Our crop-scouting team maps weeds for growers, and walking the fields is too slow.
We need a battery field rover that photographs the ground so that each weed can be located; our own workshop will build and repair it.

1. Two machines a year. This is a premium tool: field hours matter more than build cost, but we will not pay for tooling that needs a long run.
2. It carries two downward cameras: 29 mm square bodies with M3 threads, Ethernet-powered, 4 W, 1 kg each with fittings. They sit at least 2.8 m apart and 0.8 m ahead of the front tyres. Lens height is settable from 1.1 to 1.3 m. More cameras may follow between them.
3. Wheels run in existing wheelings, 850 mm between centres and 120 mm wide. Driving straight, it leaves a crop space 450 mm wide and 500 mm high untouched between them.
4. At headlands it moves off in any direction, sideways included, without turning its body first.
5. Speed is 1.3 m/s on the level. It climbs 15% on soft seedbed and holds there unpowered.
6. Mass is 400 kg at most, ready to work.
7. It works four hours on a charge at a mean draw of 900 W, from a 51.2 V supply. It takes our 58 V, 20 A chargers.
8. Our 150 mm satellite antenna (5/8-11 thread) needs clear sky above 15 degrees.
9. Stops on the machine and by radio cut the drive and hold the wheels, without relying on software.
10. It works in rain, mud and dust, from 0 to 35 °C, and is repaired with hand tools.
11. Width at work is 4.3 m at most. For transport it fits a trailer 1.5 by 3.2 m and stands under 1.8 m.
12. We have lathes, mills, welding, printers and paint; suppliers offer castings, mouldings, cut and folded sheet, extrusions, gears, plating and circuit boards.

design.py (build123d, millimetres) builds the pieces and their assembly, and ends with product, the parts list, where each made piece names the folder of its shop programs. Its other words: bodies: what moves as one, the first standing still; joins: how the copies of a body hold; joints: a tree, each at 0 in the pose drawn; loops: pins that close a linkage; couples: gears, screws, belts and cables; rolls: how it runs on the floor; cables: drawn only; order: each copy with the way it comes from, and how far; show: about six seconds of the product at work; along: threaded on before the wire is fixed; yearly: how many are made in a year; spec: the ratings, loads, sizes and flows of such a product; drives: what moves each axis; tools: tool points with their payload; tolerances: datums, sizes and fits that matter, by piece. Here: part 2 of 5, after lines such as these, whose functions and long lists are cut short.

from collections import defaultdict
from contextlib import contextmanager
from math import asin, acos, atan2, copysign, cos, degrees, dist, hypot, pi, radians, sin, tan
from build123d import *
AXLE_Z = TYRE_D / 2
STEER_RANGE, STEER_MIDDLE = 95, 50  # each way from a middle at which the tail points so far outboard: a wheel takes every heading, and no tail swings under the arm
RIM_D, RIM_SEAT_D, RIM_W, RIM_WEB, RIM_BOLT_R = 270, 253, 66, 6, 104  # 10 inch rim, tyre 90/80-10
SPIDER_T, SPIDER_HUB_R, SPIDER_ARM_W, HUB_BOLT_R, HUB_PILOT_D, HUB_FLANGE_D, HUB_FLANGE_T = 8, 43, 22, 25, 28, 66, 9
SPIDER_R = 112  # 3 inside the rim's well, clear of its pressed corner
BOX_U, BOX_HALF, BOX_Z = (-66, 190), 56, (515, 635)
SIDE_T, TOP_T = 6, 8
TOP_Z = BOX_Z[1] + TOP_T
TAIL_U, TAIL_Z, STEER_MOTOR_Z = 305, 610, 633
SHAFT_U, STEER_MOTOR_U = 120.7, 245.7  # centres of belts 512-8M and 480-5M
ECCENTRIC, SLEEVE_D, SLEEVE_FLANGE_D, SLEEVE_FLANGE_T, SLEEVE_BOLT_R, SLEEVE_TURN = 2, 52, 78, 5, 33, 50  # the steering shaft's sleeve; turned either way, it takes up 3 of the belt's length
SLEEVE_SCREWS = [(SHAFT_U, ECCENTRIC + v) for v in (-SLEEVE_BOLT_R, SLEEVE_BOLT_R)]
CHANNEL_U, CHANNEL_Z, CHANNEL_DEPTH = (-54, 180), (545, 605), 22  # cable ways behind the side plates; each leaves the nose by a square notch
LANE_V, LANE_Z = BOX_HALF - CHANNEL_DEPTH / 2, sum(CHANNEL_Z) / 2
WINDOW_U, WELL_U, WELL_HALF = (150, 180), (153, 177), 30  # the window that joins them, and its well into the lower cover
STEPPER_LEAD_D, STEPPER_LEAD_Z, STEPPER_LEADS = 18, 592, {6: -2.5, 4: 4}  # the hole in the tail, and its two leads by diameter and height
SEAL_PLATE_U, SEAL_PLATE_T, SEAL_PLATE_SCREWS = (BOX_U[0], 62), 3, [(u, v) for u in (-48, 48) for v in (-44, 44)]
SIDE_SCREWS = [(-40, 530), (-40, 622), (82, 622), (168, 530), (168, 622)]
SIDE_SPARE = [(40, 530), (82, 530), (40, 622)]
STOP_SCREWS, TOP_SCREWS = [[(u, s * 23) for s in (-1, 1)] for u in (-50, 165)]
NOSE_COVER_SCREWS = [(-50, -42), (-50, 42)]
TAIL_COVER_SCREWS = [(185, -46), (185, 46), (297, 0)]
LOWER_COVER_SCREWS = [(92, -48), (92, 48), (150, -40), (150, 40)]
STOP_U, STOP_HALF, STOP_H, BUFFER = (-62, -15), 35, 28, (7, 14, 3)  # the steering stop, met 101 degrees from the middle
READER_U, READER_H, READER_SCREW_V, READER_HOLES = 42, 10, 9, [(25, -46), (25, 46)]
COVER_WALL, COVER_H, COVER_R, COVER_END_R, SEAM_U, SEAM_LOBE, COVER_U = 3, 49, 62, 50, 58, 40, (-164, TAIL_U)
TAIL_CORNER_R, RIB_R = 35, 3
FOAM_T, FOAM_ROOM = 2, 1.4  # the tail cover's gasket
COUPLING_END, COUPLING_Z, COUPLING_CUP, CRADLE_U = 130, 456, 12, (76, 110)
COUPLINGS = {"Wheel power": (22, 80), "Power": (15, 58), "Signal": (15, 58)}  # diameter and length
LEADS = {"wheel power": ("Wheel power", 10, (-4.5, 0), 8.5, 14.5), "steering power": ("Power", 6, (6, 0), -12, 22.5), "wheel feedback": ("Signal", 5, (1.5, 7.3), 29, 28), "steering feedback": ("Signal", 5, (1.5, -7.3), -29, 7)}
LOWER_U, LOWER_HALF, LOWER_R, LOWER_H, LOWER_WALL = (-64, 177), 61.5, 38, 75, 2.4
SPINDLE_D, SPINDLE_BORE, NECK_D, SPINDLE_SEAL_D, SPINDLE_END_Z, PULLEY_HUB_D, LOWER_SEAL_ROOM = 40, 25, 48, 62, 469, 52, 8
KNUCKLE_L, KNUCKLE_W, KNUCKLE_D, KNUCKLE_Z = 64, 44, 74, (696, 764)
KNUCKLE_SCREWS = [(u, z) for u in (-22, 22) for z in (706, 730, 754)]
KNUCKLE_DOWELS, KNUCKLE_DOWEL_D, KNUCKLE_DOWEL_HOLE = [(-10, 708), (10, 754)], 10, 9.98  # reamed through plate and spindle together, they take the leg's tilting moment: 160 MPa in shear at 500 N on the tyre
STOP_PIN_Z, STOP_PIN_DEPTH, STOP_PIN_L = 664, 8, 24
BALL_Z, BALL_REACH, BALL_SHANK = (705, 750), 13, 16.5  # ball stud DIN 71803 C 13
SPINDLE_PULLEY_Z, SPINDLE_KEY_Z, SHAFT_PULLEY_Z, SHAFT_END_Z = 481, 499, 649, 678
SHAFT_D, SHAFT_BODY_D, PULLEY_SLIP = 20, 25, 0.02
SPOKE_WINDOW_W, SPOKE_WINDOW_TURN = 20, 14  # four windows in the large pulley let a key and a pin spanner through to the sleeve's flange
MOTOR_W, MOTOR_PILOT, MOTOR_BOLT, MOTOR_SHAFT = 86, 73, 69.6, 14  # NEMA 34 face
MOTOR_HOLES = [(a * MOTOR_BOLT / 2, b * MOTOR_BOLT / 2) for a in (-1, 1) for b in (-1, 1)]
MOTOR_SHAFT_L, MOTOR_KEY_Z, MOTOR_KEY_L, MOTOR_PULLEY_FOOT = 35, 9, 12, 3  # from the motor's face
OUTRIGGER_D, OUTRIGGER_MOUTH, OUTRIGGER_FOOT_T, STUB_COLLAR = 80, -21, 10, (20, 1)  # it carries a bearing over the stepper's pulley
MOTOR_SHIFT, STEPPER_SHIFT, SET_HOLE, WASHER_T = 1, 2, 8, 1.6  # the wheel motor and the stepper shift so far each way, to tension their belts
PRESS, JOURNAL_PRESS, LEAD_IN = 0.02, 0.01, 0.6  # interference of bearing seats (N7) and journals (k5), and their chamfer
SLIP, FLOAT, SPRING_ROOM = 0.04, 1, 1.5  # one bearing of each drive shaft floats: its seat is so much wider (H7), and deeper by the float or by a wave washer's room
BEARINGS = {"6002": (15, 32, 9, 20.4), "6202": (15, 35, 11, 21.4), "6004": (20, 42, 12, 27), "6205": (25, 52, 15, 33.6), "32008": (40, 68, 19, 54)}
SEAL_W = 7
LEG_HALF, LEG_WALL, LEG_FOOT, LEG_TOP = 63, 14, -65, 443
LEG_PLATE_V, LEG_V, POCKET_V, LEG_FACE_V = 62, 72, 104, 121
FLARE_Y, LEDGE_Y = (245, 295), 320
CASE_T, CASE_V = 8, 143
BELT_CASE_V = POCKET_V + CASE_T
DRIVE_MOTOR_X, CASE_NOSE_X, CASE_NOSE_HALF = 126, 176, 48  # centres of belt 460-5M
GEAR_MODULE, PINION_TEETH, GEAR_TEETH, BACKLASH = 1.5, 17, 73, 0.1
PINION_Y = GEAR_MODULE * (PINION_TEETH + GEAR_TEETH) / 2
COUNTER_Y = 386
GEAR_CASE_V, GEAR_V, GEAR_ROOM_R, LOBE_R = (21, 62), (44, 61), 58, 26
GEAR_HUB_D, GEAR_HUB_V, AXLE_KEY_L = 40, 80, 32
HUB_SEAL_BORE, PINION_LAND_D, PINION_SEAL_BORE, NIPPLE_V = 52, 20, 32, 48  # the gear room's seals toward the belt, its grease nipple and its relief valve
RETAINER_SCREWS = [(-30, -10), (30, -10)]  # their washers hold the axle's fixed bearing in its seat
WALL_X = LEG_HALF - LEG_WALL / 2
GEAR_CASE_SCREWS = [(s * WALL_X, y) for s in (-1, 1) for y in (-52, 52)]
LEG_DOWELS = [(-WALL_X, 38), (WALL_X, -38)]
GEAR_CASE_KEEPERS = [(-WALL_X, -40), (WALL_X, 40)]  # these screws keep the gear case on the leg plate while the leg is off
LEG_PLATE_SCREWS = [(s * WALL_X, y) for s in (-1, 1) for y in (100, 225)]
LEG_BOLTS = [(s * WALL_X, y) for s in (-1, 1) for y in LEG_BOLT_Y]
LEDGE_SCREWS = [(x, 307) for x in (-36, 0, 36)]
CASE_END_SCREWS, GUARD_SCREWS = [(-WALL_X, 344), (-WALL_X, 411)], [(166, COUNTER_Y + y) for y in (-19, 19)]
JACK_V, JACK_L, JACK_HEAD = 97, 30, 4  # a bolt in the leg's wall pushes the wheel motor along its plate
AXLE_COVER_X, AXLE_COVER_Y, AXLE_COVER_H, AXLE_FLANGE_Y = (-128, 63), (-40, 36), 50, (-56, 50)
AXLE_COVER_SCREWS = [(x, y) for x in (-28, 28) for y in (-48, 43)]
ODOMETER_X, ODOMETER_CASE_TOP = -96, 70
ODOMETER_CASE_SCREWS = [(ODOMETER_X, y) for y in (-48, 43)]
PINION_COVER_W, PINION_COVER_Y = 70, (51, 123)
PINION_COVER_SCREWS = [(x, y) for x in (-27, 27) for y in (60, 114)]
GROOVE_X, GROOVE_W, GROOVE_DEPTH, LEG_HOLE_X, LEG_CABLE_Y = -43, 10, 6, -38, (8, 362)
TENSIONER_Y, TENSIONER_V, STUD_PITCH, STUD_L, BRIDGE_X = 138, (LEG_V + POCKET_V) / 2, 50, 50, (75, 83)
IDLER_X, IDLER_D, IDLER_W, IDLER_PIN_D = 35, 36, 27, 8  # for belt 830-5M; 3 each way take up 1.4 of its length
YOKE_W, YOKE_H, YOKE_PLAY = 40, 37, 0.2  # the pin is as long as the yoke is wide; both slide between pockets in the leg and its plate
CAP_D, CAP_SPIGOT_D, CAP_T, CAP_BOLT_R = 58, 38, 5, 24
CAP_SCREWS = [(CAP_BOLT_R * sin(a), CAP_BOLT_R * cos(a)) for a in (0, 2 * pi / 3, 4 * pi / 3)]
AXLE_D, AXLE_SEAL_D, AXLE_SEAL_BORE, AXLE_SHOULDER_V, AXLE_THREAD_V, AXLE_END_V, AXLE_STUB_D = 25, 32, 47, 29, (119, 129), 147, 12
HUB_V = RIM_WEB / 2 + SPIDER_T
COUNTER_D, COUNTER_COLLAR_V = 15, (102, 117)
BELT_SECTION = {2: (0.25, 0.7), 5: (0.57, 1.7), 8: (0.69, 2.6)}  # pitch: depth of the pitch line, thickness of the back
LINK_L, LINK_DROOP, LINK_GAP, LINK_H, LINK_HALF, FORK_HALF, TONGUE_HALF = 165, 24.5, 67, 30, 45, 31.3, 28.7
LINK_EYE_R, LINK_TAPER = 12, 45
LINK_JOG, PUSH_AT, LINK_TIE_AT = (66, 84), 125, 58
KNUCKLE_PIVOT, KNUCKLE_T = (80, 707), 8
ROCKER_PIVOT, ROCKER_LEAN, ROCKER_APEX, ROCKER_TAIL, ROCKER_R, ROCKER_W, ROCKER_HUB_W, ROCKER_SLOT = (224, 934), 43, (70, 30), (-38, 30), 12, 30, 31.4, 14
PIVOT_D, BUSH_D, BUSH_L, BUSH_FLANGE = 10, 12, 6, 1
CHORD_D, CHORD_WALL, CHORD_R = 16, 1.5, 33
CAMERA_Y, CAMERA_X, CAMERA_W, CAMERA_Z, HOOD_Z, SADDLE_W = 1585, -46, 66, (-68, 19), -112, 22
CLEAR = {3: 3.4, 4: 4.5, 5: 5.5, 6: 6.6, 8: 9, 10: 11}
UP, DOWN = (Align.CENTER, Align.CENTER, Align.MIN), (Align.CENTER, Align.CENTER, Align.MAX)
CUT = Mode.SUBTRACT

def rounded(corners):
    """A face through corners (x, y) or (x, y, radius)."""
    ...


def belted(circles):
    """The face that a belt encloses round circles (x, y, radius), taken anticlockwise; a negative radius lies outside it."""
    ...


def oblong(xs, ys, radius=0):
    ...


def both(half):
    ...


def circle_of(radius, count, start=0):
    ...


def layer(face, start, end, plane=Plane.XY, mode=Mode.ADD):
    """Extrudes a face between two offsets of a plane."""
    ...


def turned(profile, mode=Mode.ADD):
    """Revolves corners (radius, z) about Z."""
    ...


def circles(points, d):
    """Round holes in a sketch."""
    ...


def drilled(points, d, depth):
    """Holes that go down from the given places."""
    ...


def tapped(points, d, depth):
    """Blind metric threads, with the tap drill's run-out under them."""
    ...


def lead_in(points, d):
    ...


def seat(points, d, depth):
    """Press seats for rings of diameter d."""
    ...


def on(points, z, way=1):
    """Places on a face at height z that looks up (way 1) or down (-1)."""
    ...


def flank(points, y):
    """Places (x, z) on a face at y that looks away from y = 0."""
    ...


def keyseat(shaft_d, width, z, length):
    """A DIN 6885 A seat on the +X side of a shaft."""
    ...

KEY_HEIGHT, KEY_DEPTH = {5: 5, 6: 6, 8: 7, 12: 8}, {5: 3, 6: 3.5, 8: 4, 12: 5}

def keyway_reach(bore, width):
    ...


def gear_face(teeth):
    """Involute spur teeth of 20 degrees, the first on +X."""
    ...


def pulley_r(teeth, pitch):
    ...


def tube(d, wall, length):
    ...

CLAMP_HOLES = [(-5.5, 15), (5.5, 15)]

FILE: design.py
def make_camera_clamp():
    """Origin on a chord's axis, its ear upward."""
    with BuildPart() as p:
        layer(rounded([(0.5, 0), (4.5, -6.5), (5.5, -8), (8.5, -8), (11.5, -2, 6), (11.5, 10, 3), (7, 10), (7, 21, 2), (0.5, 21)]), -SADDLE_W / 2, SADDLE_W / 2, Plane.XZ)
        Cylinder(CHORD_D / 2, SADDLE_W, rotation=(90, 0, 0), mode=CUT)
        drilled([Plane((13, y, z), z_dir=(1, 0, 0)).location for y, z in CLAMP_HOLES], 3.8, 13)
    return p.part


# ================================================================ Linkage: X along the piece, Z along its pivots
def make_link(extra=()):
    """Origin on the frame pivot; the fork lies toward +X."""
    r, (a, b) = LINK_H / 2, LINK_JOG
    right = [(-r, TONGUE_HALF), (a, TONGUE_HALF, 10), (b, LINK_HALF, 10), (LINK_L + r, LINK_HALF), (LINK_L + r, FORK_HALF), (b + 2, FORK_HALF, 8), (a + 4, 14, 8)]
    with BuildPart() as p:
        layer(belted([(0, 0, r), (LINK_L - LINK_TAPER, 0, r), (LINK_L, 0, LINK_EYE_R), (LINK_L - LINK_TAPER, 0, r)]), -LINK_HALF, LINK_HALF)
        layer(rounded(right + [(q[0], -q[1], *q[2:]) for q in right[::-1]]), -r, r, Plane.XZ, Mode.INTERSECT)
        drilled(on([(0, 0)], LINK_HALF), BUSH_D, 2 * LINK_HALF)
        drilled(on([(LINK_L, 0), *extra], LINK_HALF), PIVOT_D, 2 * LINK_HALF)
        for s in (-1, 1):
            lead_in(on([(0, 0)], s * TONGUE_HALF, s), BUSH_D)
            lead_in(on([(LINK_L, 0), *extra], s * LINK_HALF, s), PIVOT_D)
    return p.part


def make_upper_link():
    return make_link()


def make_lower_link():
    return make_link([(PUSH_AT, 0)])


def make_rocker():
    with BuildPart() as p:
        layer(belted([(0, 0, ROCKER_R + 1), (*ROCKER_APEX, ROCKER_R), (*ROCKER_TAIL, ROCKER_R)]), -ROCKER_W / 2, ROCKER_W / 2)
        Cylinder(10, ROCKER_HUB_W)
        layer(oblong(both(100), (ROCKER_APEX[1] - 19, 60)), -ROCKER_SLOT / 2, ROCKER_SLOT / 2, mode=CUT)
        drilled(on([(0, 0)], ROCKER_HUB_W / 2), BUSH_D, ROCKER_HUB_W)
        drilled(on([ROCKER_APEX, ROCKER_TAIL], ROCKER_W / 2), PIVOT_D, ROCKER_W)
        for s in (-1, 1):
            lead_in(on([(0, 0)], s * ROCKER_HUB_W / 2, s), BUSH_D)
            lead_in(on([ROCKER_APEX, ROCKER_TAIL], s * ROCKER_W / 2, s), PIVOT_D)
    return p.part


KNUCKLE_PIVOTS = [KNUCKLE_PIVOT, (KNUCKLE_PIVOT[0], KNUCKLE_PIVOT[1] + LINK_GAP)]


def make_knuckle_plate():
    (u, low), (_, high), nose = *KNUCKLE_PIVOTS, -KNUCKLE_L / 2 - 2
    with BuildPart() as p:
        with BuildSketch():
            add(belted([(nose + 6, KNUCKLE_Z[0] + 7, 6), (u, low, 12), (u, high, 14), (38, KNUCKLE_Z[1] + 30, -28), (nose + 10, KNUCKLE_Z[1] - 8, 10)]))
            circles(KNUCKLE_PIVOTS, BUSH_D)
            circles(KNUCKLE_SCREWS, CLEAR[6])
            circles(KNUCKLE_DOWELS, KNUCKLE_DOWEL_HOLE)
        extrude(amount=KNUCKLE_T / 2, both=True)
    return p.part


# ================================================================ Steering: X = u, Y = v, Z up, in place about the steering axis
def make_spindle():
    r, end, thread_top = SPINDLE_D / 2, SPINDLE_END_Z, SPINDLE_PULLEY_Z - 1
    with BuildPart() as p:
        turned([(SPINDLE_BORE / 2, end), (r - 1.5, end), (r, end + 1.5), (r, thread_top), (r - 1.2, thread_top), (r - 1.2, thread_top + 3), (r, thread_top + 3),  # M40 x 1.5 and its relief
                (r, BOX_Z[1]), (NECK_D / 2 - 0.5, BOX_Z[1]), (NECK_D / 2, BOX_Z[1] + 1), (NECK_D / 2, KNUCKLE_Z[0]),
                (KNUCKLE_D / 2, KNUCKLE_Z[0]), (KNUCKLE_D / 2, KNUCKLE_Z[1]), (SPINDLE_BORE / 2, KNUCKLE_Z[1])])
        layer(oblong(both(KNUCKLE_D), both(KNUCKLE_D)) - oblong(both(KNUCKLE_L / 2), both(KNUCKLE_W / 2)), KNUCKLE_Z[0] - 0.5, KNUCKLE_Z[1], mode=CUT)
        keyseat(SPINDLE_D, 12, SPINDLE_KEY_Z, 25)
        for s in (-1, 1):
            tapped(flank(KNUCKLE_SCREWS, s * KNUCKLE_W / 2), 6, 11)
            drilled(flank(KNUCKLE_DOWELS, s * KNUCKLE_W / 2), KNUCKLE_DOWEL_HOLE, KNUCKLE_T)
        drilled([Plane((-KNUCKLE_L / 2, 0, z), z_dir=(-1, 0, 0)).location for z in BALL_Z], 8, KNUCKLE_L / 2)  # tapped through to the bore, for the ball stud's whole shank
        drilled([Rot(Z=a) * Plane((NECK_D / 2, 0, STOP_PIN_Z), z_dir=(1, 0, 0)).location for a in both(STEER_MIDDLE)], 10, STOP_PIN_DEPTH)  # the stop pin takes the outboard hole
    return p.part


BOX_BOLTS = [(x, AXLE_Z + y) for x, y in LEG_BOLTS]
STEER_MOTOR_HOLES = [(STEER_MOTOR_U + u, v) for u, v in MOTOR_HOLES]


def make_steering_housing():
    _, taper_d, taper_w, _ = BEARINGS["32008"]
    height = BOX_Z[1] - BOX_Z[0]
    with BuildPart() as p:
        layer(oblong(BOX_U, both(BOX_HALF)), *BOX_Z)
        seat(on([(0, 0)], BOX_Z[0], -1), taper_d, taper_w + LOWER_SEAL_ROOM)
        seat(on([(0, 0)], BOX_Z[1]), taper_d, taper_w)
        drilled(on([(0, 0)], BOX_Z[1]), taper_d - 8, height)
        seat(on([(SHAFT_U, ECCENTRIC)], BOX_Z[1]), SLEEVE_D + PRESS, height)
        tapped(on(SLEEVE_SCREWS, BOX_Z[1]), 5, 13)
        layer(oblong(WINDOW_U, CHANNEL_Z, 11), -BOX_HALF, BOX_HALF, Plane.XZ, CUT)
        for s in (-1, 1):
            layer(oblong(CHANNEL_U, CHANNEL_Z, 11), s * BOX_HALF, s * (BOX_HALF - CHANNEL_DEPTH), Plane.XZ, CUT)
            layer(oblong((BOX_U[0] - 1, 0), (LANE_Z - CHANNEL_DEPTH / 2, LANE_Z + CHANNEL_DEPTH / 2)), s * BOX_HALF, s * (BOX_HALF - CHANNEL_DEPTH), Plane.XZ, CUT)
            tapped(flank(SIDE_SCREWS, s * BOX_HALF), 6, 12)
            tapped(flank(BOX_BOLTS, s * BOX_HALF), 8, 24)
        layer(oblong(WELL_U, both(WELL_HALF), 11), BOX_Z[0], CHANNEL_Z[0] + 5, mode=CUT)
        drilled([Plane((BOX_U[1], 0, STEPPER_LEAD_Z), z_dir=(1, 0, 0)).location], STEPPER_LEAD_D, BOX_U[1] - sum(WINDOW_U) / 2)
        drilled(on(READER_HOLES, BOX_Z[1]), 8, BOX_Z[1] - CHANNEL_Z[1])
        tapped(on(STOP_SCREWS + TOP_SCREWS, BOX_Z[1]), 6, 14)
        tapped(on(LOWER_COVER_SCREWS, BOX_Z[0], -1), 5, 10)
        tapped(on(SEAL_PLATE_SCREWS, BOX_Z[0], -1), 4, 9)
    return p.part


def make_seal_plate():
    """Under the housing; it keeps the lower spindle seal in."""
    with BuildPart() as p:
        with BuildSketch():
            add(oblong(SEAL_PLATE_U, both(LOWER_HALF), 2))
            circles([(0, 0)], PULLEY_HUB_D + 4)
            circles(SEAL_PLATE_SCREWS, CLEAR[4])
        extrude(amount=SEAL_PLATE_T)
    return p.part


def make_eccentric_sleeve():
    """Carries the steering shaft off its own centre. A pin spanner turns it to tension the spindle belt, and two screws clamp its flange."""
    (_, d, w, _), r, top = BEARINGS["6004"], SLEEVE_D / 2 - 0.025, BOX_Z[1] + SLEEVE_FLANGE_T
    with BuildPart() as p:
        turned([(0, BOX_Z[0]), (r - LEAD_IN, BOX_Z[0]), (r, BOX_Z[0] + LEAD_IN), (r, BOX_Z[1]), (SLEEVE_FLANGE_D / 2, BOX_Z[1]), (SLEEVE_FLANGE_D / 2, top), (0, top)])
        seat(on([(0, -ECCENTRIC)], BOX_Z[0], -1), d, w)
        seat(on([(0, -ECCENTRIC)], top), d, w + SLEEVE_FLANGE_T)
        drilled(on([(0, -ECCENTRIC)], top), d - 6, top - BOX_Z[0])
        with BuildSketch(Plane.XY.offset(top)):
            for middle in (90, 270):
                SlotArc(Edge.make_circle(SLEEVE_BOLT_R, start_angle=middle - SLEEVE_TURN, end_angle=middle + SLEEVE_TURN), CLEAR[5])
        extrude(amount=-SLEEVE_FLANGE_T, mode=CUT)
        drilled(on(circle_of(SLEEVE_BOLT_R, 2), top), 5, SLEEVE_FLANGE_T)
    return p.part


def make_top_plate():
    with BuildPart() as p:
        layer(oblong((BOX_U[0], TAIL_U), both(BOX_HALF + SIDE_T), 3), TAIL_Z, TOP_Z)
        layer(oblong((BOX_U[0] - 1, BOX_U[1] + 0.5), both(70)), TAIL_Z, BOX_Z[1], mode=CUT)
        layer(oblong((STEER_MOTOR_U - 44 - STEPPER_SHIFT, STEER_MOTOR_U + 44 + STEPPER_SHIFT), both(44), 6.5), TAIL_Z, STEER_MOTOR_Z, mode=CUT)
        seat(on([(0, 0)], TOP_Z), SPINDLE_SEAL_D, TOP_T)
        drilled(on([(SHAFT_U, ECCENTRIC)], TOP_Z), SLEEVE_FLANGE_D + 1, TOP_T)
        for places, width in (([(STEER_MOTOR_U, 0)], OUTRIGGER_D + 0.6), (STEER_MOTOR_HOLES, CLEAR[6])):
            with BuildSketch(Plane.XY.offset(TOP_Z)), Locations(*places):
                SlotCenterToCenter(2 * STEPPER_SHIFT, width)
            extrude(amount=STEER_MOTOR_Z - TOP_Z, mode=CUT)
        drilled(on(READER_HOLES, TOP_Z), 8, TOP_T)
        drilled(on(STOP_SCREWS, TOP_Z), CLEAR[6], TOP_T)
        drilled(on(NOSE_COVER_SCREWS + TAIL_COVER_SCREWS[:2], TOP_Z), 4, TOP_T)
        tapped(on(TAIL_COVER_SCREWS[2:], TOP_Z), 4, 9)
        drilled(on([(READER_U, s * READER_SCREW_V) for s in (-1, 1)], TOP_Z), 3, TOP_T)
        with Locations(*on(TOP_SCREWS, TOP_Z)):
            CounterSinkHole(CLEAR[6] / 2, 13.5 / 2, counter_sink_angle=90)
    return p.part


OUTRIGGER_Z = SHAFT_END_Z + STUB_COLLAR[1]


def make_outrigger():
    """About the stepper's axis, open toward the belt. It is centred on the stepper's pilot and shifts with it. Its bearing takes 440 N of the belt's 670 at peak torque, and leaves the stepper's own 230"""
    (_, d, w, _), reach = BEARINGS["6002"], MOTOR_BOLT / 2 + 7
    with BuildPart() as p:
        turned([(0, STEER_MOTOR_Z + 0.3), (OUTRIGGER_D / 2, STEER_MOTOR_Z + 0.3), (OUTRIGGER_D / 2, OUTRIGGER_Z + w), (0, OUTRIGGER_Z + w)])
        layer(oblong(both(reach), both(reach), 7), TOP_Z, TOP_Z + OUTRIGGER_FOOT_T)
        layer(oblong((-OUTRIGGER_D, OUTRIGGER_MOUTH), both(OUTRIGGER_D)), STEER_MOTOR_Z, OUTRIGGER_Z + w, mode=CUT)
        drilled(on([(0, 0)], STEER_MOTOR_Z, -1), MOTOR_PILOT + 0.05, OUTRIGGER_Z - STEER_MOTOR_Z)
        drilled(on([(0, 0)], OUTRIGGER_Z, -1), d + SLIP - PRESS, w)
        drilled(on(MOTOR_HOLES[2:], TOP_Z + OUTRIGGER_FOOT_T), CLEAR[6], OUTRIGGER_FOOT_T)
    return p.part


def make_pulley_stub():
    """Pressed into the free end of the stepper's pulley, from whose top it is drawn"""
    (bore, _, w, _), (collar_d, collar) = BEARINGS["6002"], STUB_COLLAR
    spigot, r, low = MOTOR_SHAFT / 2 + PRESS, (bore + JOURNAL_PRESS) / 2, STEER_MOTOR_Z + MOTOR_SHAFT_L + 0.5 - SHAFT_END_Z
    with BuildPart() as p:
        turned([(0, low), (spigot - 0.5, low), (spigot, low + 0.5), (spigot, 0), (collar_d / 2, 0), (collar_d / 2, collar), (r, collar), (r, collar + w - 0.5), (r - 0.5, collar + w), (0, collar + w)])
    return p.part


def make_stop_block():
    """The spindle's pin meets a rubber pad on either horn"""
    with BuildPart() as p:
        with BuildSketch():
            add(oblong(STOP_U, both(STOP_HALF)))
            circles([(0, 0)], SPINDLE_SEAL_D + 1)
            circles(STOP_SCREWS, CLEAR[6])
        extrude(amount=STOP_H)
    return p.part


def make_side_plate():
    """X = u, Y = z."""
    with BuildPart() as p:
        with BuildSketch():
            add(oblong(BOX_U, BOX_Z, 2))
            circles(SIDE_SCREWS, CLEAR[6])
            circles(SIDE_SPARE, CLEAR[5])
        extrude(amount=SIDE_T / 2, both=True)
    return p.part


INNER_SCREWS = [q for q in SIDE_SCREWS if q[0] > LEG_HALF + 10]


def make_inner_plate():
    with BuildPart() as p:
        with BuildSketch():
            add(oblong(BOX_U, BOX_Z, 2))
            circles(INNER_SCREWS, CLEAR[6])
            circles(BOX_BOLTS, CLEAR[8])
            circles([(s * LEG_HOLE_X, AXLE_Z + LEG_CABLE_Y[1]) for s in (-1, 1)], 10)
        extrude(amount=SIDE_T / 2, both=True)
    return p.part


def make_steering_shaft():
    r, end, body, (_, _, w, _), (low, high) = (SHAFT_D + JOURNAL_PRESS) / 2, (SHAFT_D - PULLEY_SLIP) / 2, SHAFT_BODY_D / 2, BEARINGS["6004"], SHAFT_ENDS
    with BuildPart() as p:
        turned([(0, low), (end - 0.6, low), (end, low + 0.6), (end, BOX_Z[0] - 1), (r, BOX_Z[0]), (r, BOX_Z[0] + w), (body, BOX_Z[0] + w), (body, BOX_Z[1] - w), (r, BOX_Z[1] - w),
                (r, BOX_Z[1]), (end, BOX_Z[1] + 1), (end, high - 0.6), (end - 0.6, high), (0, high)])
        tapped(on([(0, 0)], low, -1) + on([(0, 0)], high), 8, 16)
        for z in STEERING_KEYS:
            keyseat(SHAFT_D, 6, z, 18)
    return p.part


STEERING_KEYS, SHAFT_ENDS = (SPINDLE_KEY_Z - 2, SHAFT_PULLEY_Z + 14), (SPINDLE_PULLEY_Z + 0.5, SHAFT_END_Z - 0.5)


def guard(outline, height, screws, screw_d, seat, ribs, wall=COVER_WALL):
    """A printed lid, open below, with sunk screw bosses and upright ribs outside; outline gives its face at an inset."""
    layer(outline(0), 0, height)
    with Locations(*ribs):
        Cylinder(RIB_R, height, align=UP)
    layer(outline(wall), 0, height - COVER_WALL, mode=CUT)
    with Locations(*screws):
        Cylinder(screw_d + 2, height, align=UP)
    drilled(on(screws, height), 2 * screw_d, height - seat)
    drilled(on(screws, height), CLEAR[screw_d], height)


def corner_ribs(u, v, radius, way):
    """Two ribs, halfway round the arcs about (u, v) and (u, -v) at the end that looks along way."""
    reach = (radius - 1) * cos(radians(45))
    return [(u + way * reach, y) for y in both(v + reach)]


def spindle_slot(out):
    """The nose cover's slot; its mouth is wider, to stop the tongue."""
    return (belted([(0, 0, NECK_D / 2 + 1 + out), (SEAM_U, 0, NECK_D / 2 + 1 + out)]) + oblong((SEAM_U - 6 - out, SEAM_U + 10), both(NECK_D / 2 + 6 + out))).faces()[0]


def make_nose_cover():
    """Over the spindle; it slides on from the outer end, and its overhang has a floor."""
    outline = lambda inset: belted([(COVER_U[0] + COVER_END_R, 0, COVER_END_R - inset), (SEAM_U - SEAM_LOBE, 0, COVER_R - inset)])
    with BuildPart() as p:
        guard(outline, COVER_H, NOSE_COVER_SCREWS, 4, 5, corner_ribs(COVER_U[0] + COVER_END_R, 0, COVER_END_R, -1) + [(SEAM_U - SEAM_LOBE, v) for v in both(COVER_R - 1)])
        layer((outline(0) & oblong((COVER_U[0], BOX_U[0] - 1), both(COVER_R))).face(), 0, COVER_WALL)
        layer(oblong((SEAM_U - 0.5, SEAM_U + COVER_R), both(COVER_R)), 0, COVER_H, mode=CUT)
        layer(spindle_slot(0), 0, COVER_H, mode=CUT)
    return p.part


def tail_outline(inset):
    lobe, corner = (SHAFT_U, 0, COVER_R - inset), [(COVER_U[1] - TAIL_CORNER_R, v, TAIL_CORNER_R - inset) for v in both(COVER_END_R - TAIL_CORNER_R)]
    return (belted([(SEAM_U + SEAM_LOBE, 0, COVER_R - inset), lobe, *corner, lobe]) & oblong((SEAM_U + 0.5 + inset, 2 * TAIL_U), both(2 * COVER_R))).face()


def make_tail_cover():
    """Over the first steering belt, its shaft and the stepper; walled all round, it stands on its bosses and presses a gasket."""
    with BuildPart() as p:
        guard(tail_outline, COVER_H, TAIL_COVER_SCREWS, 4, 5, [(SEAM_U + SEAM_LOBE + 10, v) for v in both(COVER_R - 1)])
        layer((tail_outline(-RIB_R) - tail_outline(COVER_WALL)).face(), 0, FOAM_ROOM, mode=CUT)
    return p.part


def make_tail_gasket():
    """Drawn unsqueezed."""
    with BuildPart() as p:
        layer((tail_outline(0) - tail_outline(COVER_WALL)).face(), 0, FOAM_T)
    return p.part

def make_cover_tongue():
    """Slides into the nose cover's slot, behind the spindle; the tail cover shuts it in."""
    roof = COVER_H - COVER_WALL
    with BuildPart() as p:
        for out, low, high in ((4, roof - 2.2, roof - 0.2), (-0.2, roof - 0.2, COVER_H + 0.2), (4, COVER_H + 0.2, COVER_H + 1.4)):
            layer((spindle_slot(out) & oblong((12, SEAM_U + 0.3), both(COVER_R))).face(), low, high)
        drilled(on([(0, 0)], COVER_H + 2), NECK_D + 2, COVER_H)
    return p.part


def make_lower_cover():
    """Over the second steering belt and the cables' turn; drawn with its rim on z = 0, upside down."""
    outline = lambda inset: oblong((LOWER_U[0] + inset, LOWER_U[1] - inset), both(LOWER_HALF - inset), LOWER_R - inset)
    with BuildPart() as p:
        ribs = [q for u, way in zip(LOWER_U, (-1, 1)) for q in corner_ribs(u - way * LOWER_R, LOWER_HALF - LOWER_R, LOWER_R, way)]
        guard(outline, LOWER_H, LOWER_COVER_SCREWS, 5, 8, ribs, LOWER_WALL)
        drilled(on([(SHAFT_U, 0)], LOWER_H), 4, COVER_WALL)  # drain
        layer(oblong((SEAL_PLATE_U[0], SEAL_PLATE_U[1] + 0.3), both(LOWER_HALF + RIB_R)), 0, SEAL_PLATE_T, mode=CUT)
        with BuildSketch(Plane.YZ.offset(CRADLE_U[0])):  # cradle for the four couplings
            add(oblong(both(39), (BOX_Z[0] - COUPLING_Z + 1, LOWER_H)))
            for kind, _, _, v, _ in LEADS.values():
                circles([(-v, BOX_Z[0] - COUPLING_Z - 0.15)], COUPLINGS[kind][0] + 0.4)
        extrude(amount=CRADLE_U[1] - CRADLE_U[0])
    return p.part


# ================================================================ Leg and wheel drive, in the leg's X, Y and Z
def yoke_way():
    """Cuts the tensioner yoke's slideway."""
    half = YOKE_H / 2 + YOKE_PLAY
    layer(oblong((IDLER_X - 12, LEG_HALF + 10), (TENSIONER_Y - half, TENSIONER_Y + half), 6), *(TENSIONER_V + v for v in both(YOKE_W / 2 + YOKE_PLAY)), mode=CUT)


def make_leg():
    inner, face = LEG_HALF - LEG_WALL, CASE_V + CASE_T
    profile = [(LEG_V, LEG_FOOT), (LEG_FACE_V, LEG_FOOT), (LEG_FACE_V, FLARE_Y[0]), (face, FLARE_Y[1]), (CASE_V, FLARE_Y[1]), (CASE_V, LEDGE_Y), (POCKET_V, LEDGE_Y), (POCKET_V, LEG_TOP), (LEG_V, LEG_TOP)]
    (_, axle_d, axle_w, _), (_, pinion_d, pinion_w, _) = BEARINGS["6205"], BEARINGS["6202"]
    with BuildPart() as p:
        layer(rounded([(y, v) for v, y in profile]), -LEG_HALF, LEG_HALF, Plane.YZ)
        layer(oblong(both(inner), (LEG_FOOT - 20, LEG_TOP - 10), 11), LEG_V, POCKET_V, mode=CUT)
        layer(belted([(GROOVE_X, LEG_CABLE_Y[0], GROOVE_W / 2), (GROOVE_X, LEDGE_Y + 10, GROOVE_W / 2)]), POCKET_V, POCKET_V + GROOVE_DEPTH, mode=CUT)
        drilled(on([(GROOVE_X, LEG_CABLE_Y[0])], LEG_FACE_V), 8, LEG_FACE_V - POCKET_V)
        for y, d, w, hole in ((0, axle_d, axle_w, 44), (PINION_Y, pinion_d + SLIP, pinion_w, 28)):  # the leg slides off the pinion's bearing, to change the belt
            seat(on([(0, y)], POCKET_V, -1), d, w)
            drilled(on([(0, y)], POCKET_V, -1), hole, LEG_FACE_V - POCKET_V)
        tapped(on(GEAR_CASE_SCREWS, LEG_V, -1), 6, 18)
        tapped(on(RETAINER_SCREWS, POCKET_V, -1), 6, 12)
        drilled(on(LEG_PLATE_SCREWS, LEG_FACE_V), CLEAR[6], LEG_FACE_V - LEG_V)
        drilled(on(LEG_DOWELS, LEG_V, -1), DOWEL_D, 12)
        drilled(on(LEG_BOLTS, LEG_V, -1), CLEAR[8], POCKET_V - LEG_V)
        tapped(on(LEDGE_SCREWS, CASE_V), 5, 10)
        tapped(on(AXLE_COVER_SCREWS + PINION_COVER_SCREWS, LEG_FACE_V), 5, 10)
        tapped(flank([(s * WALL_X, LEG_MIDDLE_V) for s in (-1, 1)], LEG_FOOT), 5, 10)
        yoke_way()
        drilled([Plane((x, COUNTER_Y, JACK_V), z_dir=(x, 0, 0)).location for x in both(LEG_HALF)], 6, LEG_WALL)
        drilled([Plane((LEG_HALF, y, TENSIONER_V), z_dir=(1, 0, 0)).location for y in STUDS_Y], 6, LEG_WALL)
    return p.part


DOWEL_D, LEG_MIDDLE_V, STUDS_Y = 4, 108, [TENSIONER_Y + y for y in both(STUD_PITCH / 2)]


def make_leg_plate():
    """Its two seals go in from the gear room, and their seats' shoulders take the grease's pressure."""
    _, d, w, _ = BEARINGS["6002"]
    with BuildPart() as p:
        with BuildSketch(Plane.XY.offset(LEG_PLATE_V)):
            add(oblong(both(LEG_HALF), (LEG_FOOT, LEG_TOP), 2))
            circles([(0, 0)], HUB_SEAL_BORE - 4)
            circles([(0, PINION_Y)], PINION_SEAL_BORE - 4)
            circles([(0, COUNTER_Y)], d - 5)
            circles([(LEG_HOLE_X, LEG_CABLE_Y[1])], 10)
            circles(GEAR_CASE_SCREWS, CLEAR[6])
            circles(LEG_PLATE_SCREWS + GEAR_CASE_KEEPERS, 6)
            circles(LEG_BOLTS, CLEAR[8])
            circles(LEG_DOWELS, DOWEL_D)
        extrude(amount=LEG_V - LEG_PLATE_V)
        seat(on([(0, COUNTER_Y)], LEG_V), d, w)
        seat(on([(0, 0)], LEG_PLATE_V, -1), HUB_SEAL_BORE, SEAL_W + 1)
        seat(on([(0, PINION_Y)], LEG_PLATE_V, -1), PINION_SEAL_BORE, SEAL_W + 1)
        yoke_way()
    return p.part


def make_gear_case():
    """Packed with grease, which a relief valve lets out again opposite the nipple; its face is laid on the leg plate with anaerobic flange sealant. Both its bearings float."""
    (_, axle_d, axle_w, _), (_, pinion_d, pinion_w, _), (outer, inner) = BEARINGS["6205"], BEARINGS["6202"], GEAR_CASE_V
    body = belted([(0, 0, LEG_HALF), (0, PINION_Y, LOBE_R)])
    with BuildPart() as p:
        layer(body, outer, inner)
        layer(belted([(-WALL_X, -WALL_X, 7), (WALL_X, -WALL_X, 7), (WALL_X, WALL_X, 7), (0, PINION_Y, LOBE_R), (-WALL_X, WALL_X, 7)]), inner - 10, inner)
        layer(belted([(0, 0, GEAR_ROOM_R), (0, PINION_Y, 19)]), GEAR_V[0], inner, mode=CUT)
        seat(on([(0, 0)], GEAR_V[0]), axle_d + SLIP, axle_w + FLOAT)
        drilled(on([(0, 0)], GEAR_V[0]), AXLE_SEAL_BORE - PRESS, GEAR_V[0] - outer)
        lead_in(on([(0, 0)], outer, -1), AXLE_SEAL_BORE - PRESS)
        seat(on([(0, PINION_Y)], GEAR_V[0]), pinion_d + SLIP, pinion_w + SPRING_ROOM)
        drilled(on([(0, PINION_Y)], GEAR_V[0]), 28, pinion_w + SPRING_ROOM + 1)
        drilled(on(GEAR_CASE_SCREWS + GEAR_CASE_KEEPERS, inner), CLEAR[6], 10)
        drilled(on(LEG_DOWELS, inner), DOWEL_D, 10)
        drilled(flank([(0, NIPPLE_V)], PINION_Y + LOBE_R) + flank([(0, NIPPLE_V)], -LEG_HALF), 6, 10)
    return p.part


def make_axle():
    r, (thread, thread_end) = AXLE_D / 2, AXLE_THREAD_V
    with BuildPart() as p:
        turned([(0, 0), (HUB_PILOT_D / 2 - 1.05, 0), (HUB_PILOT_D / 2 - 0.05, 1), (HUB_PILOT_D / 2 - 0.05, HUB_V), (HUB_FLANGE_D / 2, HUB_V), (HUB_FLANGE_D / 2, HUB_V + HUB_FLANGE_T), (AXLE_SEAL_D / 2, HUB_V + HUB_FLANGE_T),
                (AXLE_SEAL_D / 2, AXLE_SHOULDER_V - 0.6), (AXLE_SEAL_D / 2 - 0.6, AXLE_SHOULDER_V), (r, AXLE_SHOULDER_V), (r, thread - 2), (r - 1.2, thread - 2), (r - 1.2, thread + 1), (r, thread + 1),
                (r, thread_end - 1.2), (r - 1.2, thread_end), (AXLE_STUB_D / 2, thread_end), (AXLE_STUB_D / 2, AXLE_END_V - 0.5), (AXLE_STUB_D / 2 - 0.5, AXLE_END_V),
                (3 * tan(radians(30)), AXLE_END_V), (0, AXLE_END_V - 3)])  # M25 x 1.5
        keyseat(AXLE_D, 8, (GEAR_V[0] + GEAR_HUB_V) / 2, AXLE_KEY_L)
        drilled(on(circle_of(HUB_BOLT_R, 6), HUB_V + HUB_FLANGE_T), 6, HUB_FLANGE_T)
    return p.part


def make_axle_gear():
    """From z = 0; a collar stands 1 proud toward the outer bearing, and the long hub takes the key."""
    width, length = GEAR_V[1] - GEAR_V[0], GEAR_HUB_V - GEAR_V[0]
    with BuildPart() as p:
        layer(gear_face(GEAR_TEETH), 1, width)
        turned([(0, 0), (15.5, 0), (15.5, 1), (GEAR_HUB_D / 2, 1), (GEAR_HUB_D / 2, length - 1), (GEAR_HUB_D / 2 - 1, length), (0, length)])
        drilled(on([(0, 0)], length), AXLE_D, length)
        lead_in(on([(0, 0)], 0, -1), AXLE_D)
        layer(oblong((0, keyway_reach(AXLE_D, 8)), both(4)), 0, length, mode=CUT)
    return p.part


def make_axle_spacer():
    with BuildPart() as p:
        add(tube(32, 3.45, POCKET_V - GEAR_HUB_V))
    return p.part


PINION_PULLEY_V = LEG_V + 1


def make_pinion_shaft():
    bore, _, w, _ = BEARINGS["6202"]
    start, end, r = GEAR_V[0] - w, POCKET_V + w, (bore + JOURNAL_PRESS) / 2
    with BuildPart() as p:
        turned([(0, start), (r - 0.5, start), (r, start + 0.5), (r, GEAR_V[0]), (10, GEAR_V[0]), (10, GEAR_V[0] + 1), (10.5, GEAR_V[0] + 1), (10.5, GEAR_V[1] + 1), (PINION_LAND_D / 2, GEAR_V[1] + 1), (PINION_LAND_D / 2, PINION_PULLEY_V - 0.8), (PINION_LAND_D / 2 - 0.8, PINION_PULLEY_V),
                (r, PINION_PULLEY_V), (r, end - 0.5), (r - 0.5, end), (0, end)])
        layer(gear_face(PINION_TEETH), GEAR_V[0] + 1, GEAR_V[1] + 1)
        keyseat(bore, 5, PINION_PULLEY_V + 12, 16)
    return p.part


COUNTER_KEYS = (LEG_V + 13, COUNTER_COLLAR_V[1] + 12)


def make_countershaft():
    r, w = (COUNTER_D + JOURNAL_PRESS) / 2, BEARINGS["6002"][2]
    start, end = LEG_V - w, CASE_V + w
    with BuildPart() as p:
        turned([(0, start), (r - 0.5, start), (r, start + 0.5), (r, COUNTER_COLLAR_V[0]), (9.5, COUNTER_COLLAR_V[0]), (9.5, COUNTER_COLLAR_V[1]), (r, COUNTER_COLLAR_V[1]), (r, end - 0.5), (r - 0.5, end), (0, end)])
        for v in COUNTER_KEYS:
            keyseat(COUNTER_D, 5, v, 16)
    return p.part


DRIVE_MOTOR_HOLES = [(DRIVE_MOTOR_X + x, COUNTER_Y + y) for x, y in MOTOR_HOLES]
RIM_ROOM = COVER_WALL + 0.3


def case_nose(inset):
    """The belt case's edge, from the leg's ledge round the motor and back along the top."""
    x = CASE_NOSE_X - inset
    return [(LEG_HALF + 0.5, FLARE_Y[1] + inset), (LEG_HALF + 8, FLARE_Y[1] + inset), (x, COUNTER_Y - CASE_NOSE_HALF + inset, 12 - inset),
            (x, COUNTER_Y + CASE_NOSE_HALF - inset, 12 - inset), (LEG_HALF, LEG_TOP - inset, 20 - inset), (-LEG_HALF, LEG_TOP - inset)]


def make_motor_plate():
    with BuildPart() as p:
        with BuildSketch():
            add(rounded([(-LEG_HALF, LEDGE_Y + 0.5), (LEG_HALF + 0.5, LEDGE_Y + 0.5), *case_nose(RIM_ROOM)]))
            circles([(0, COUNTER_Y)], 24)
            circles([(DRIVE_MOTOR_X, COUNTER_Y)], MOTOR_PILOT + 2 * MOTOR_SHIFT + 0.3)
            circles(DRIVE_MOTOR_HOLES, SET_HOLE)
            circles(GUARD_SCREWS, 5)
            circles(LEG_BOLTS, CLEAR[8])
        extrude(amount=CASE_T / 2, both=True)
    return p.part


def make_case_plate():
    """A key reaches the motor's screws through its four plugged holes; it is notched round the heads of the leg's bolts."""
    with BuildPart() as p:
        with BuildSketch():
            add(rounded([(-LEG_HALF, FLARE_Y[1] + 0.5), (LEG_HALF + 0.5 - RIM_ROOM, FLARE_Y[1] + 0.5), *case_nose(RIM_ROOM)]))
            circles([(0, COUNTER_Y)], CAP_SPIGOT_D + 0.3)
            circles([(x, COUNTER_Y + y) for x, y in CAP_SCREWS], 4)
            circles(DRIVE_MOTOR_HOLES, SET_HOLE)
            for x, y in LEG_BOLTS[:2]:
                add(belted([(x - LEG_WALL, y, 7), (x, y, 7)]), mode=CUT)
            circles(LEDGE_SCREWS + CASE_END_SCREWS + GUARD_SCREWS, CLEAR[5])
        extrude(amount=CASE_T / 2, both=True)
    return p.part


def make_case_end():
    """The belt case's wall on the chassis side, scalloped for the pulley; Z runs along its two bolts."""
    with BuildPart() as p:
        with BuildSketch():
            add(oblong((-LEG_HALF, -LEG_HALF + LEG_WALL), (LEDGE_Y + 0.5, LEG_TOP - RIM_ROOM)))
            circles([(0, COUNTER_Y)], 106)
            circles(LEG_BOLTS[:2], CLEAR[8])
        extrude(amount=(CASE_V - BELT_CASE_V) / 2, both=True)
        for s in (-1, 1):  # it is turned over for the other hand
            tapped(on(CASE_END_SCREWS, s * (CASE_V - BELT_CASE_V) / 2, s), 5, 10)
    return p.part


def make_belt_guard():
    """The case's orange rim, round both plates, with the spacers in its eyes. It slides off toward the nose, and lays the belt open while both plates stay on."""
    half = (CASE_V - BELT_CASE_V) / 2
    with BuildPart() as p:
        layer(rounded(case_nose(0) + case_nose(COVER_WALL)[::-1]), -half - CASE_T, half + CASE_T)
        for x, y in GUARD_SCREWS:
            layer(belted([(x, y, 8), (CASE_NOSE_X - 1, y - 8, 0), (CASE_NOSE_X - 1, y + 8, 0)]), *both(half - 0.2))
        drilled(on(GUARD_SCREWS, half), SPACER_D + 0.3, 2 * half)
    return p.part


SPACER_D = 10


def make_case_spacer():
    return tube(SPACER_D, (SPACER_D - CLEAR[5]) / 2, CASE_V - BELT_CASE_V)


def make_bearing_cap():
    """From the case plate's inner face; its bearing floats on a wave washer."""
    d, w = BEARINGS["6002"][1] + SLIP - PRESS, BEARINGS["6002"][2] + SPRING_ROOM
    with BuildPart() as p:
        turned([(d / 2, 0.5), (d / 2 + 0.5, 0), (CAP_SPIGOT_D / 2 - 0.5, 0), (CAP_SPIGOT_D / 2, 0.5), (CAP_SPIGOT_D / 2, CASE_T), (CAP_D / 2, CASE_T), (CAP_D / 2, CASE_T + CAP_T - 1), (CAP_D / 2 - 1, CASE_T + CAP_T),
                (13, CASE_T + CAP_T), (13, w), (d / 2, w)])
        drilled(on(CAP_SCREWS, CASE_T + CAP_T), CLEAR[4], CAP_T)
    return p.part


def make_axle_cover():
    """From the leg's inboard face; it holds the axle nut and the odometer's belt."""
    (low, high), h = AXLE_COVER_Y, AXLE_COVER_H
    with BuildPart() as p:
        layer(rounded([(AXLE_FLANGE_Y[0], 0), (AXLE_FLANGE_Y[1], 0), (AXLE_FLANGE_Y[1], 4), (high, 4), (high, h - 14), (high - 14, h), (low, h), (low, 4), (AXLE_FLANGE_Y[0], 4)]), *AXLE_COVER_X, Plane.YZ)
        layer(oblong((AXLE_COVER_X[0] + 5, AXLE_COVER_X[1] - 5), (low + 5, high - 5), 11), 0, h - 18, mode=CUT)
        drilled(on(AXLE_COVER_SCREWS + ODOMETER_CASE_SCREWS, 4), CLEAR[5], 4)
    return p.part


ODOMETER_SCREWS = [(ODOMETER_X, -26), (ODOMETER_X, 26)]
ODOMETER_V = LEG_V + 12


def make_odometer_case():
    with BuildPart() as p:
        layer(oblong((AXLE_COVER_X[0], -LEG_HALF - 0.3), (AXLE_FLANGE_Y[0], ODOMETER_CASE_TOP), 3), LEG_V, LEG_FACE_V)
        layer(oblong((ODOMETER_X - 25, ODOMETER_X + 25), (-36, 34), 9), ODOMETER_V, LEG_FACE_V, mode=CUT)
        tapped(on(ODOMETER_CASE_SCREWS, LEG_FACE_V), 5, 10)
        tapped(on(ODOMETER_SCREWS, ODOMETER_V), 4, 6)
    return p.part


def make_pinion_cover():
    with BuildPart() as p:
        with BuildSketch():
            add(oblong(both(PINION_COVER_W / 2), PINION_COVER_Y, 3))
            circles(PINION_COVER_SCREWS, CLEAR[5])
        extrude(amount=2, both=True)
    return p.part


def make_leg_cap():
    """Closes the leg's foot; X across the leg, Y = v."""
    with BuildPart() as p:
        with BuildSketch():
            add(oblong(both(LEG_HALF), (LEG_PLATE_V, LEG_FACE_V), 3))
            circles([(s * WALL_X, LEG_MIDDLE_V) for s in (-1, 1)], CLEAR[5])
            circles([(0, LEG_V + 12)], 4)
        extrude(amount=8)
    return p.part


def make_tensioner_yoke():
    """Reaches through the leg's wall; nuts on two studs set its bridge. The origin is on the idler's axis."""
    half, wall, (near, far), ear = YOKE_W / 2, LEG_HALF - IDLER_X + 3, (x - IDLER_X for x in BRIDGE_X), STUD_PITCH / 2 + 7
    upper = [(far, ear, 2), (near, ear, 2), (near, 6, 4.2), (wall, 6, 4.2), (wall, YOKE_H / 2, 1), (14, YOKE_H / 2), (-7, 7, 6)]
    with BuildPart() as p:
        layer(rounded(upper + [(x, -y, *r) for x, y, *r in upper[::-1]]), -half, half)
        layer(oblong((-10, IDLER_D / 2 + 2), both(ear)), *both(IDLER_W / 2 + 0.2), mode=CUT)
        drilled(on([(0, 0)], half), IDLER_PIN_D - PRESS, YOKE_W)
        drilled([Plane((far, y, 0), z_dir=(1, 0, 0)).location for y in both(STUD_PITCH / 2)], CLEAR[6], far - near)
    return p.part


def make_spider():
    tips, hollows = circle_of(SPIDER_R - SPIDER_ARM_W / 2, 4), circle_of(SPIDER_HUB_R + 52, 4, 45)
    with BuildPart() as p:
        with BuildSketch():
            add(belted([c for tip, hollow in zip(tips, hollows) for c in ((*tip, SPIDER_ARM_W / 2), (*hollow, -52))]))
            circles([(0, 0)], HUB_PILOT_D + 0.1)
            circles(circle_of(HUB_BOLT_R, 6), CLEAR[6])
            circles(circle_of(RIM_BOLT_R, 4), 8)
        extrude(amount=SPIDER_T / 2, both=True)
    return p.part


# ================================================================ Bought parts, to their catalogue sizes
HEADS = {"ISO4762": {3: (5.5, 3), 4: (7, 4), 5: (8.5, 5), 6: (10, 6), 8: (13, 8), 10: (16, 10)}, "ISO7380": {3: (5.7, 1.65), 4: (7.6, 2.2), 5: (9.5, 2.75), 6: (10.5, 3.3), 8: (14, 4.4)},
         "ISO10642": {6: (13.44, 3.72)}, "TAPPING": {3.5: (6.6, 2.9), 4.2: (8, 3.5), 4.8: (9.1, 4)}}
SOCKET = {3: 2.5, 4: 3, 5: 4, 6: 5, 8: 6, 10: 8}


def make_screw(kind, d, length):
    (head_d, head_h), r = HEADS[kind][d], d / 2
    head = {"ISO4762": [(r, 0), (head_d / 2, 0), (head_d / 2, 0.9 * head_h), (0.45 * head_d, head_h), (0, head_h)], "ISO10642": [(r, -head_h), (head_d / 2, 0), (0, 0)]}.get(
        kind, [(r, 0), (head_d / 2, 0), (head_d / 2, 0.25 * head_h), (0.38 * head_d, 0.7 * head_h), (0.22 * head_d, head_h), (0, head_h)])
    with BuildPart() as p:
        turned([(0, -length), (r - 0.1 * d, -length), (r, 0.1 * d - length)] + head)
        with BuildSketch(Plane.XY.offset(head[-1][1])):
            RegularPolygon(SOCKET.get(d, 2.5) / 2 * (1 if kind == "ISO4762" else 0.75), 6, major_radius=False)
        extrude(amount=-0.5 * head_h, mode=CUT)
    return p.part


def make_nut(d, across, height, collar=0):
    """ISO 4032, or with a collar ISO 10511."""
    with BuildPart() as p:
        with BuildSketch():
            RegularPolygon(across / 2, 6, major_radius=False)
        extrude(amount=height)
        if collar:
            turned([(0, height), (0.47 * across, height), (0.4 * across, height + collar), (0, height + collar)])
        drilled(on([(0, 0)], height + collar), d, height + collar)
    return p.part


def make_jack_bolt():
    """ISO 4017, M6."""
    with BuildPart() as p:
        with BuildSketch():
            RegularPolygon(5, 6, major_radius=False)
        extrude(amount=JACK_HEAD)
        add(make_set_screw(6, JACK_L))
    return p.part


def make_pivot_bolt(length):
    """ISO 7379, shoulder 10, thread M8."""
    r = PIVOT_D / 2 - 0.015
    with BuildPart() as p:
        turned([(0, -length - 13), (3.3, -length - 13), (4, -length - 12.3), (4, -length), (r, -length), (r, 0), (8, 0), (8, 6.3), (7.3, 7), (0, 7)])
        with BuildSketch(Plane.XY.offset(7)):
            RegularPolygon(2.5, 6, major_radius=False)
        extrude(amount=-4, mode=CUT)
    return p.part


def make_pivot_cap():
    with BuildPart() as p:
        turned([(8 - PRESS, 0.3), (13.5, 0.3), (13.5, 5), (9, 11, 3), (0, 11), (0, 7), (8 - PRESS, 7)])
    return p.part


def make_bush():
    with BuildPart() as p:
        turned([(PIVOT_D / 2, -BUSH_L), (BUSH_D / 2 + PRESS, -BUSH_L), (BUSH_D / 2 + PRESS, 0), (9, 0), (9, BUSH_FLANGE), (PIVOT_D / 2, BUSH_FLANGE)])
    return p.part


def make_pin(d, length):
    return tube(d, 0, length)


def make_key(width, length):
    """DIN 6885 A, on the floor of its seat; it stands out along X."""
    with BuildPart() as p:
        with BuildSketch(Plane.YZ):
            SlotOverall(length, width, rotation=90)
        extrude(amount=KEY_HEIGHT[width])
    return p.part


def make_bearing_ring(size, outer):
    bore, outside, width, split_d = BEARINGS[size]
    r, middle = split_d / 2 + 0.1 * outer, width / 2
    track = [(r + 3, 0), (r - 3, width)] if size == "32008" else [(r, 0), (r, middle - 2), (r - 1.5, middle, 1.5), (r, middle + 2), (r, width)]  # the cone's small end is up
    with BuildPart() as p:
        turned([*track, *[((outside if outer else bore) / 2, z) for z in (width, 0)]])
    return p.part


def make_seal(bore, outside):
    """Its lip is drawn free, pressing into the shaft."""
    with BuildPart() as p:
        turned([(bore / 2 - 0.8, 0), (bore / 2 + 2, 0), (bore / 2 + 2, 5), (outside / 2 - 2, 5), (outside / 2 - 2, 0), (outside / 2, 0), (outside / 2, SEAL_W), (bore / 2 + 1, SEAL_W), (bore / 2 - 0.8, 2)])
    return p.part


def make_shaft_nut(bore, outside, height):
    """KMK: a grub screw presses a threaded steel insert onto the shaft's thread. Its small face is up."""
    with BuildPart() as p:
        turned([(bore / 2, 0), (outside / 2, 0), (outside / 2, height - 2), (outside / 2 - 3.5, height), (bore / 2, height)])
        with PolarLocations(outside / 2, 4):
            Box(4.5, 6, 3 * height, mode=CUT)
        with BuildSketch(Plane.YZ.rotated((0, 0, 45)).offset(outside / 2)), Locations((0, height / 2 - 1)):  # the grub screw's socket
            RegularPolygon(1.5, 6, major_radius=False)
        extrude(amount=-3, mode=CUT)
    return p.part


def make_wave_washer(outside):
    """For the outer ring of a ball bearing; 3 high when free, it is drawn 0.15 into both its seats."""
    step, low, high = outside / 4 - 0.75, -0.15, SPRING_ROOM - 0.15
    wave = [(k * step + x, low if k % 2 else high) for k in range(-3, 4) for x in both(1)]
    with BuildPart() as p:
        layer(rounded(wave + [(x, z + 0.3) for x, z in wave[::-1]]), -outside, outside, Plane.XZ)
        add(Pos(Z=-1) * tube(outside, 3, SPRING_ROOM + 2), mode=Mode.INTERSECT)
    return p.part


def make_grease_nipple():
    """DIN 71412 A, M6."""
    with BuildPart() as p:
        with BuildSketch():
            RegularPolygon(3.5, 6, major_radius=False)
        extrude(amount=3)
        turned([(0, -5.5), (3, -5.5), (3, 3), (2, 4), (2, 5.5), (3.25, 7, 1), (2, 9.5), (0, 9.5)])
    return p.part


def make_relief_valve():
    """M6; its spring and ball are left off"""
    with BuildPart() as p:
        with BuildSketch():
            RegularPolygon(3.5, 6, major_radius=False)
        extrude(amount=5)
        turned([(0, -5), (3, -5), (3, 5), (2.5, 5), (2.5, 8, 1), (0, 8)])
    return p.part


# Timing pulleys: teeth, pitch, belt width, bore, key (0: none), hub below, hub above, hub diameter
PULLEYS = {"Spindle pulley": (44, 8, 25, SPINDLE_D, 12, 0, 5 + LOWER_SEAL_ROOM, PULLEY_HUB_D), "Steering shaft small pulley": (22, 8, 25, SHAFT_D, 6, 0, 5, 26.8), "Steering shaft large pulley": (70, 5, 25, SHAFT_D, 6, 14, 0, 26.8),
           "Steering motor pulley": (16, 5, 25, MOTOR_SHAFT, 5, 13, 0, 34), "Pinion pulley": (56, 5, 25, COUNTER_D, 5, 0, 2, 21), "Countershaft small pulley": (18, 5, 25, COUNTER_D, 5, 1, 0, 20.2),
           "Countershaft large pulley": (60, 5, 15, COUNTER_D, 5, 2, 5, 20.2), "Drive motor pulley": (20, 5, 15, MOTOR_SHAFT, 5, 12, 0, 34), "Axle pulley": (40, 2, 6, AXLE_STUB_D, 0, 11, 0, 28)}
UNFLANGED = ("Spindle pulley", "Steering shaft large pulley", "Pinion pulley", "Countershaft large pulley")  # a slackened belt is slipped over these
SET_SCREWED = ("Steering motor pulley", "Drive motor pulley", "Axle pulley")  # these have a set screw in the hub; in the motor pulleys a key lies under it, in the hub only
SPOKED = "Steering shaft large pulley"


def make_pulley(name):
    teeth, pitch, width, bore, key, below, above, hub = PULLEYS[name]
    r, top = pulley_r(teeth, pitch), below + width + 4
    with BuildPart() as p:
        with BuildSketch(Plane.XY.offset(below)):
            Circle(r)
            if pitch > 2:
                circles(circle_of(r - 0.1 * pitch, teeth, 180 / teeth), 0.6 * pitch)
        extrude(amount=top - below)
        if name not in UNFLANGED:
            with Locations((0, 0, below), (0, 0, top - 1.5)):
                Cylinder(r + 2.5, 1.5, align=UP)
        Cylinder(hub / 2, below if name in SET_SCREWED else top + above, align=UP)
        drilled(on([(0, 0)], top + above), bore, top + above)
        if key:
            layer(oblong((0, keyway_reach(bore, key)), both(key / 2)), 0, below + 1 if name in SET_SCREWED else top + above, mode=CUT)
        if name in SET_SCREWED:
            drilled([Plane((hub / 2, 0, below / 2), z_dir=(1, 0, 0)).location], 6, hub / 2)
        if name == SPOKED:
            with BuildSketch():
                for middle in range(0, 360, 90):
                    SlotArc(Edge.make_circle(SLEEVE_BOLT_R, start_angle=middle - SPOKE_WINDOW_TURN, end_angle=middle + SPOKE_WINDOW_TURN), SPOKE_WINDOW_W)
            extrude(amount=top, mode=CUT)
    return p.part


# Belts: the pulley at the origin, the pulley along X, centres, length. The HTD belts are of the high-power grade, which works at about 30 N a mm of width in 5M and 55 in 8M;
# at peak torque the spindle belt pulls 1330 N of 1375, the steering motor belt 670 of 750, the leg belt up to 730 of 750 and the drive motor belt 220 of 450
BELTS = {"Spindle belt": ("Spindle pulley", "Steering shaft small pulley", SHAFT_U, 512), "Steering motor belt": ("Steering shaft large pulley", "Steering motor pulley", STEER_MOTOR_U - SHAFT_U, 480),
         "Leg belt": ("Pinion pulley", "Countershaft small pulley", COUNTER_Y - PINION_Y, 830), "Drive motor belt": ("Countershaft large pulley", "Drive motor pulley", DRIVE_MOTOR_X, 460),
         "Odometer belt": ("Axle pulley", "Axle pulley", -ODOMETER_X, 272)}


def make_belt(name):
    """Its teeth are left off"""
    first, second, centres, _ = BELTS[name]
    (teeth, pitch, width, *_), (other, *_) = PULLEYS[first], PULLEYS[second]
    idler = lambda out: [(TENSIONER_Y - PINION_Y, -IDLER_X, out - BELT_SECTION[pitch][1] - IDLER_D / 2)] * (name == "Leg belt")
    loop = lambda out: belted([(0, 0, pulley_r(teeth, pitch) + out), *idler(out), (centres, 0, pulley_r(other, pitch) + out)])
    with BuildPart() as p:
        layer(loop(BELT_SECTION[pitch][1]), 0, width)
        layer(loop(0.01), 0, width, mode=CUT)
    return p.part


def motor_section(notch):
    h, n = MOTOR_W / 2, MOTOR_W / 2 - notch
    return rounded([(x * a - y * b, x * b + y * a, 2) for a, b in ((1, 0), (0, 1), (-1, 0), (0, -1)) for x, y in ((h, n), (n, n), (n, h))])


def make_motor(length):
    """From its face, the shaft toward +Z."""
    with BuildPart() as p:
        layer(oblong(both(MOTOR_W / 2), both(MOTOR_W / 2), 7), -12, 0)
        layer(motor_section(13), -length, -12)
        Cylinder(MOTOR_PILOT / 2, 2, align=UP)
        drilled(on([(0, 0)], 2), MOTOR_SHAFT + 0.1, length + 2)
        drilled(on([(0, 0)], -14), 52.6, length - 24)
        drilled(on(MOTOR_HOLES, 0), 6, 12)
    return p.part


def make_motor_end(length, end):
    """The brake or encoder case behind a motor."""
    with BuildPart() as p:
        layer(motor_section(13), -length - end, -length)
        drilled(on([(0, 0)], -length), MOTOR_SHAFT + 0.1, end)
        drilled(on([(0, 0)], -length - end, -1), 32, 4)
    return p.part


def make_rotor(length, end):
    r, tail = MOTOR_SHAFT / 2, 1 - length - end
    with BuildPart() as p:
        turned([(0, tail), (r, tail), (r, 10.3 - length), (26, 10.3 - length), (26, -14.3), (r, -14.3), (r, MOTOR_SHAFT_L - 0.5), (r - 0.5, MOTOR_SHAFT_L), (0, MOTOR_SHAFT_L)])
        keyseat(MOTOR_SHAFT, 5, MOTOR_KEY_Z, MOTOR_KEY_L)
    return p.part


def make_set_screw(d, length):
    """ISO 4026, or a stud."""
    with BuildPart() as p:
        turned([(0, -length), (d / 2 - 0.6, -length), (d / 2, 0.6 - length), (d / 2, 0), (0, 0)])
    return p.part


def make_ring(bore, outside, length):
    return tube(outside, (outside - bore) / 2, length)


def make_pad(length, width, height):
    with BuildPart() as p:
        Box(length, width, height, align=UP)
    return p.part


def make_sleeve(d, bore, length, flange, grip=PRESS):
    """A plastic plug or bush, pushed in along -Z; grip: how far it stands over its hole."""
    with BuildPart() as p:
        turned([(bore / 2, -length), (d / 2 - 0.5, -length), (d / 2 + grip, 1 - length), (d / 2 + grip, 0), (flange / 2, 0), (flange / 2, 2, 1), (bore / 2, 2)])
    return p.part


def make_grommet(d, bore, length=6):
    """Of rubber; drawn unsqueezed."""
    return make_sleeve(d, bore, length, d + 4, min(d / 20, 0.65))
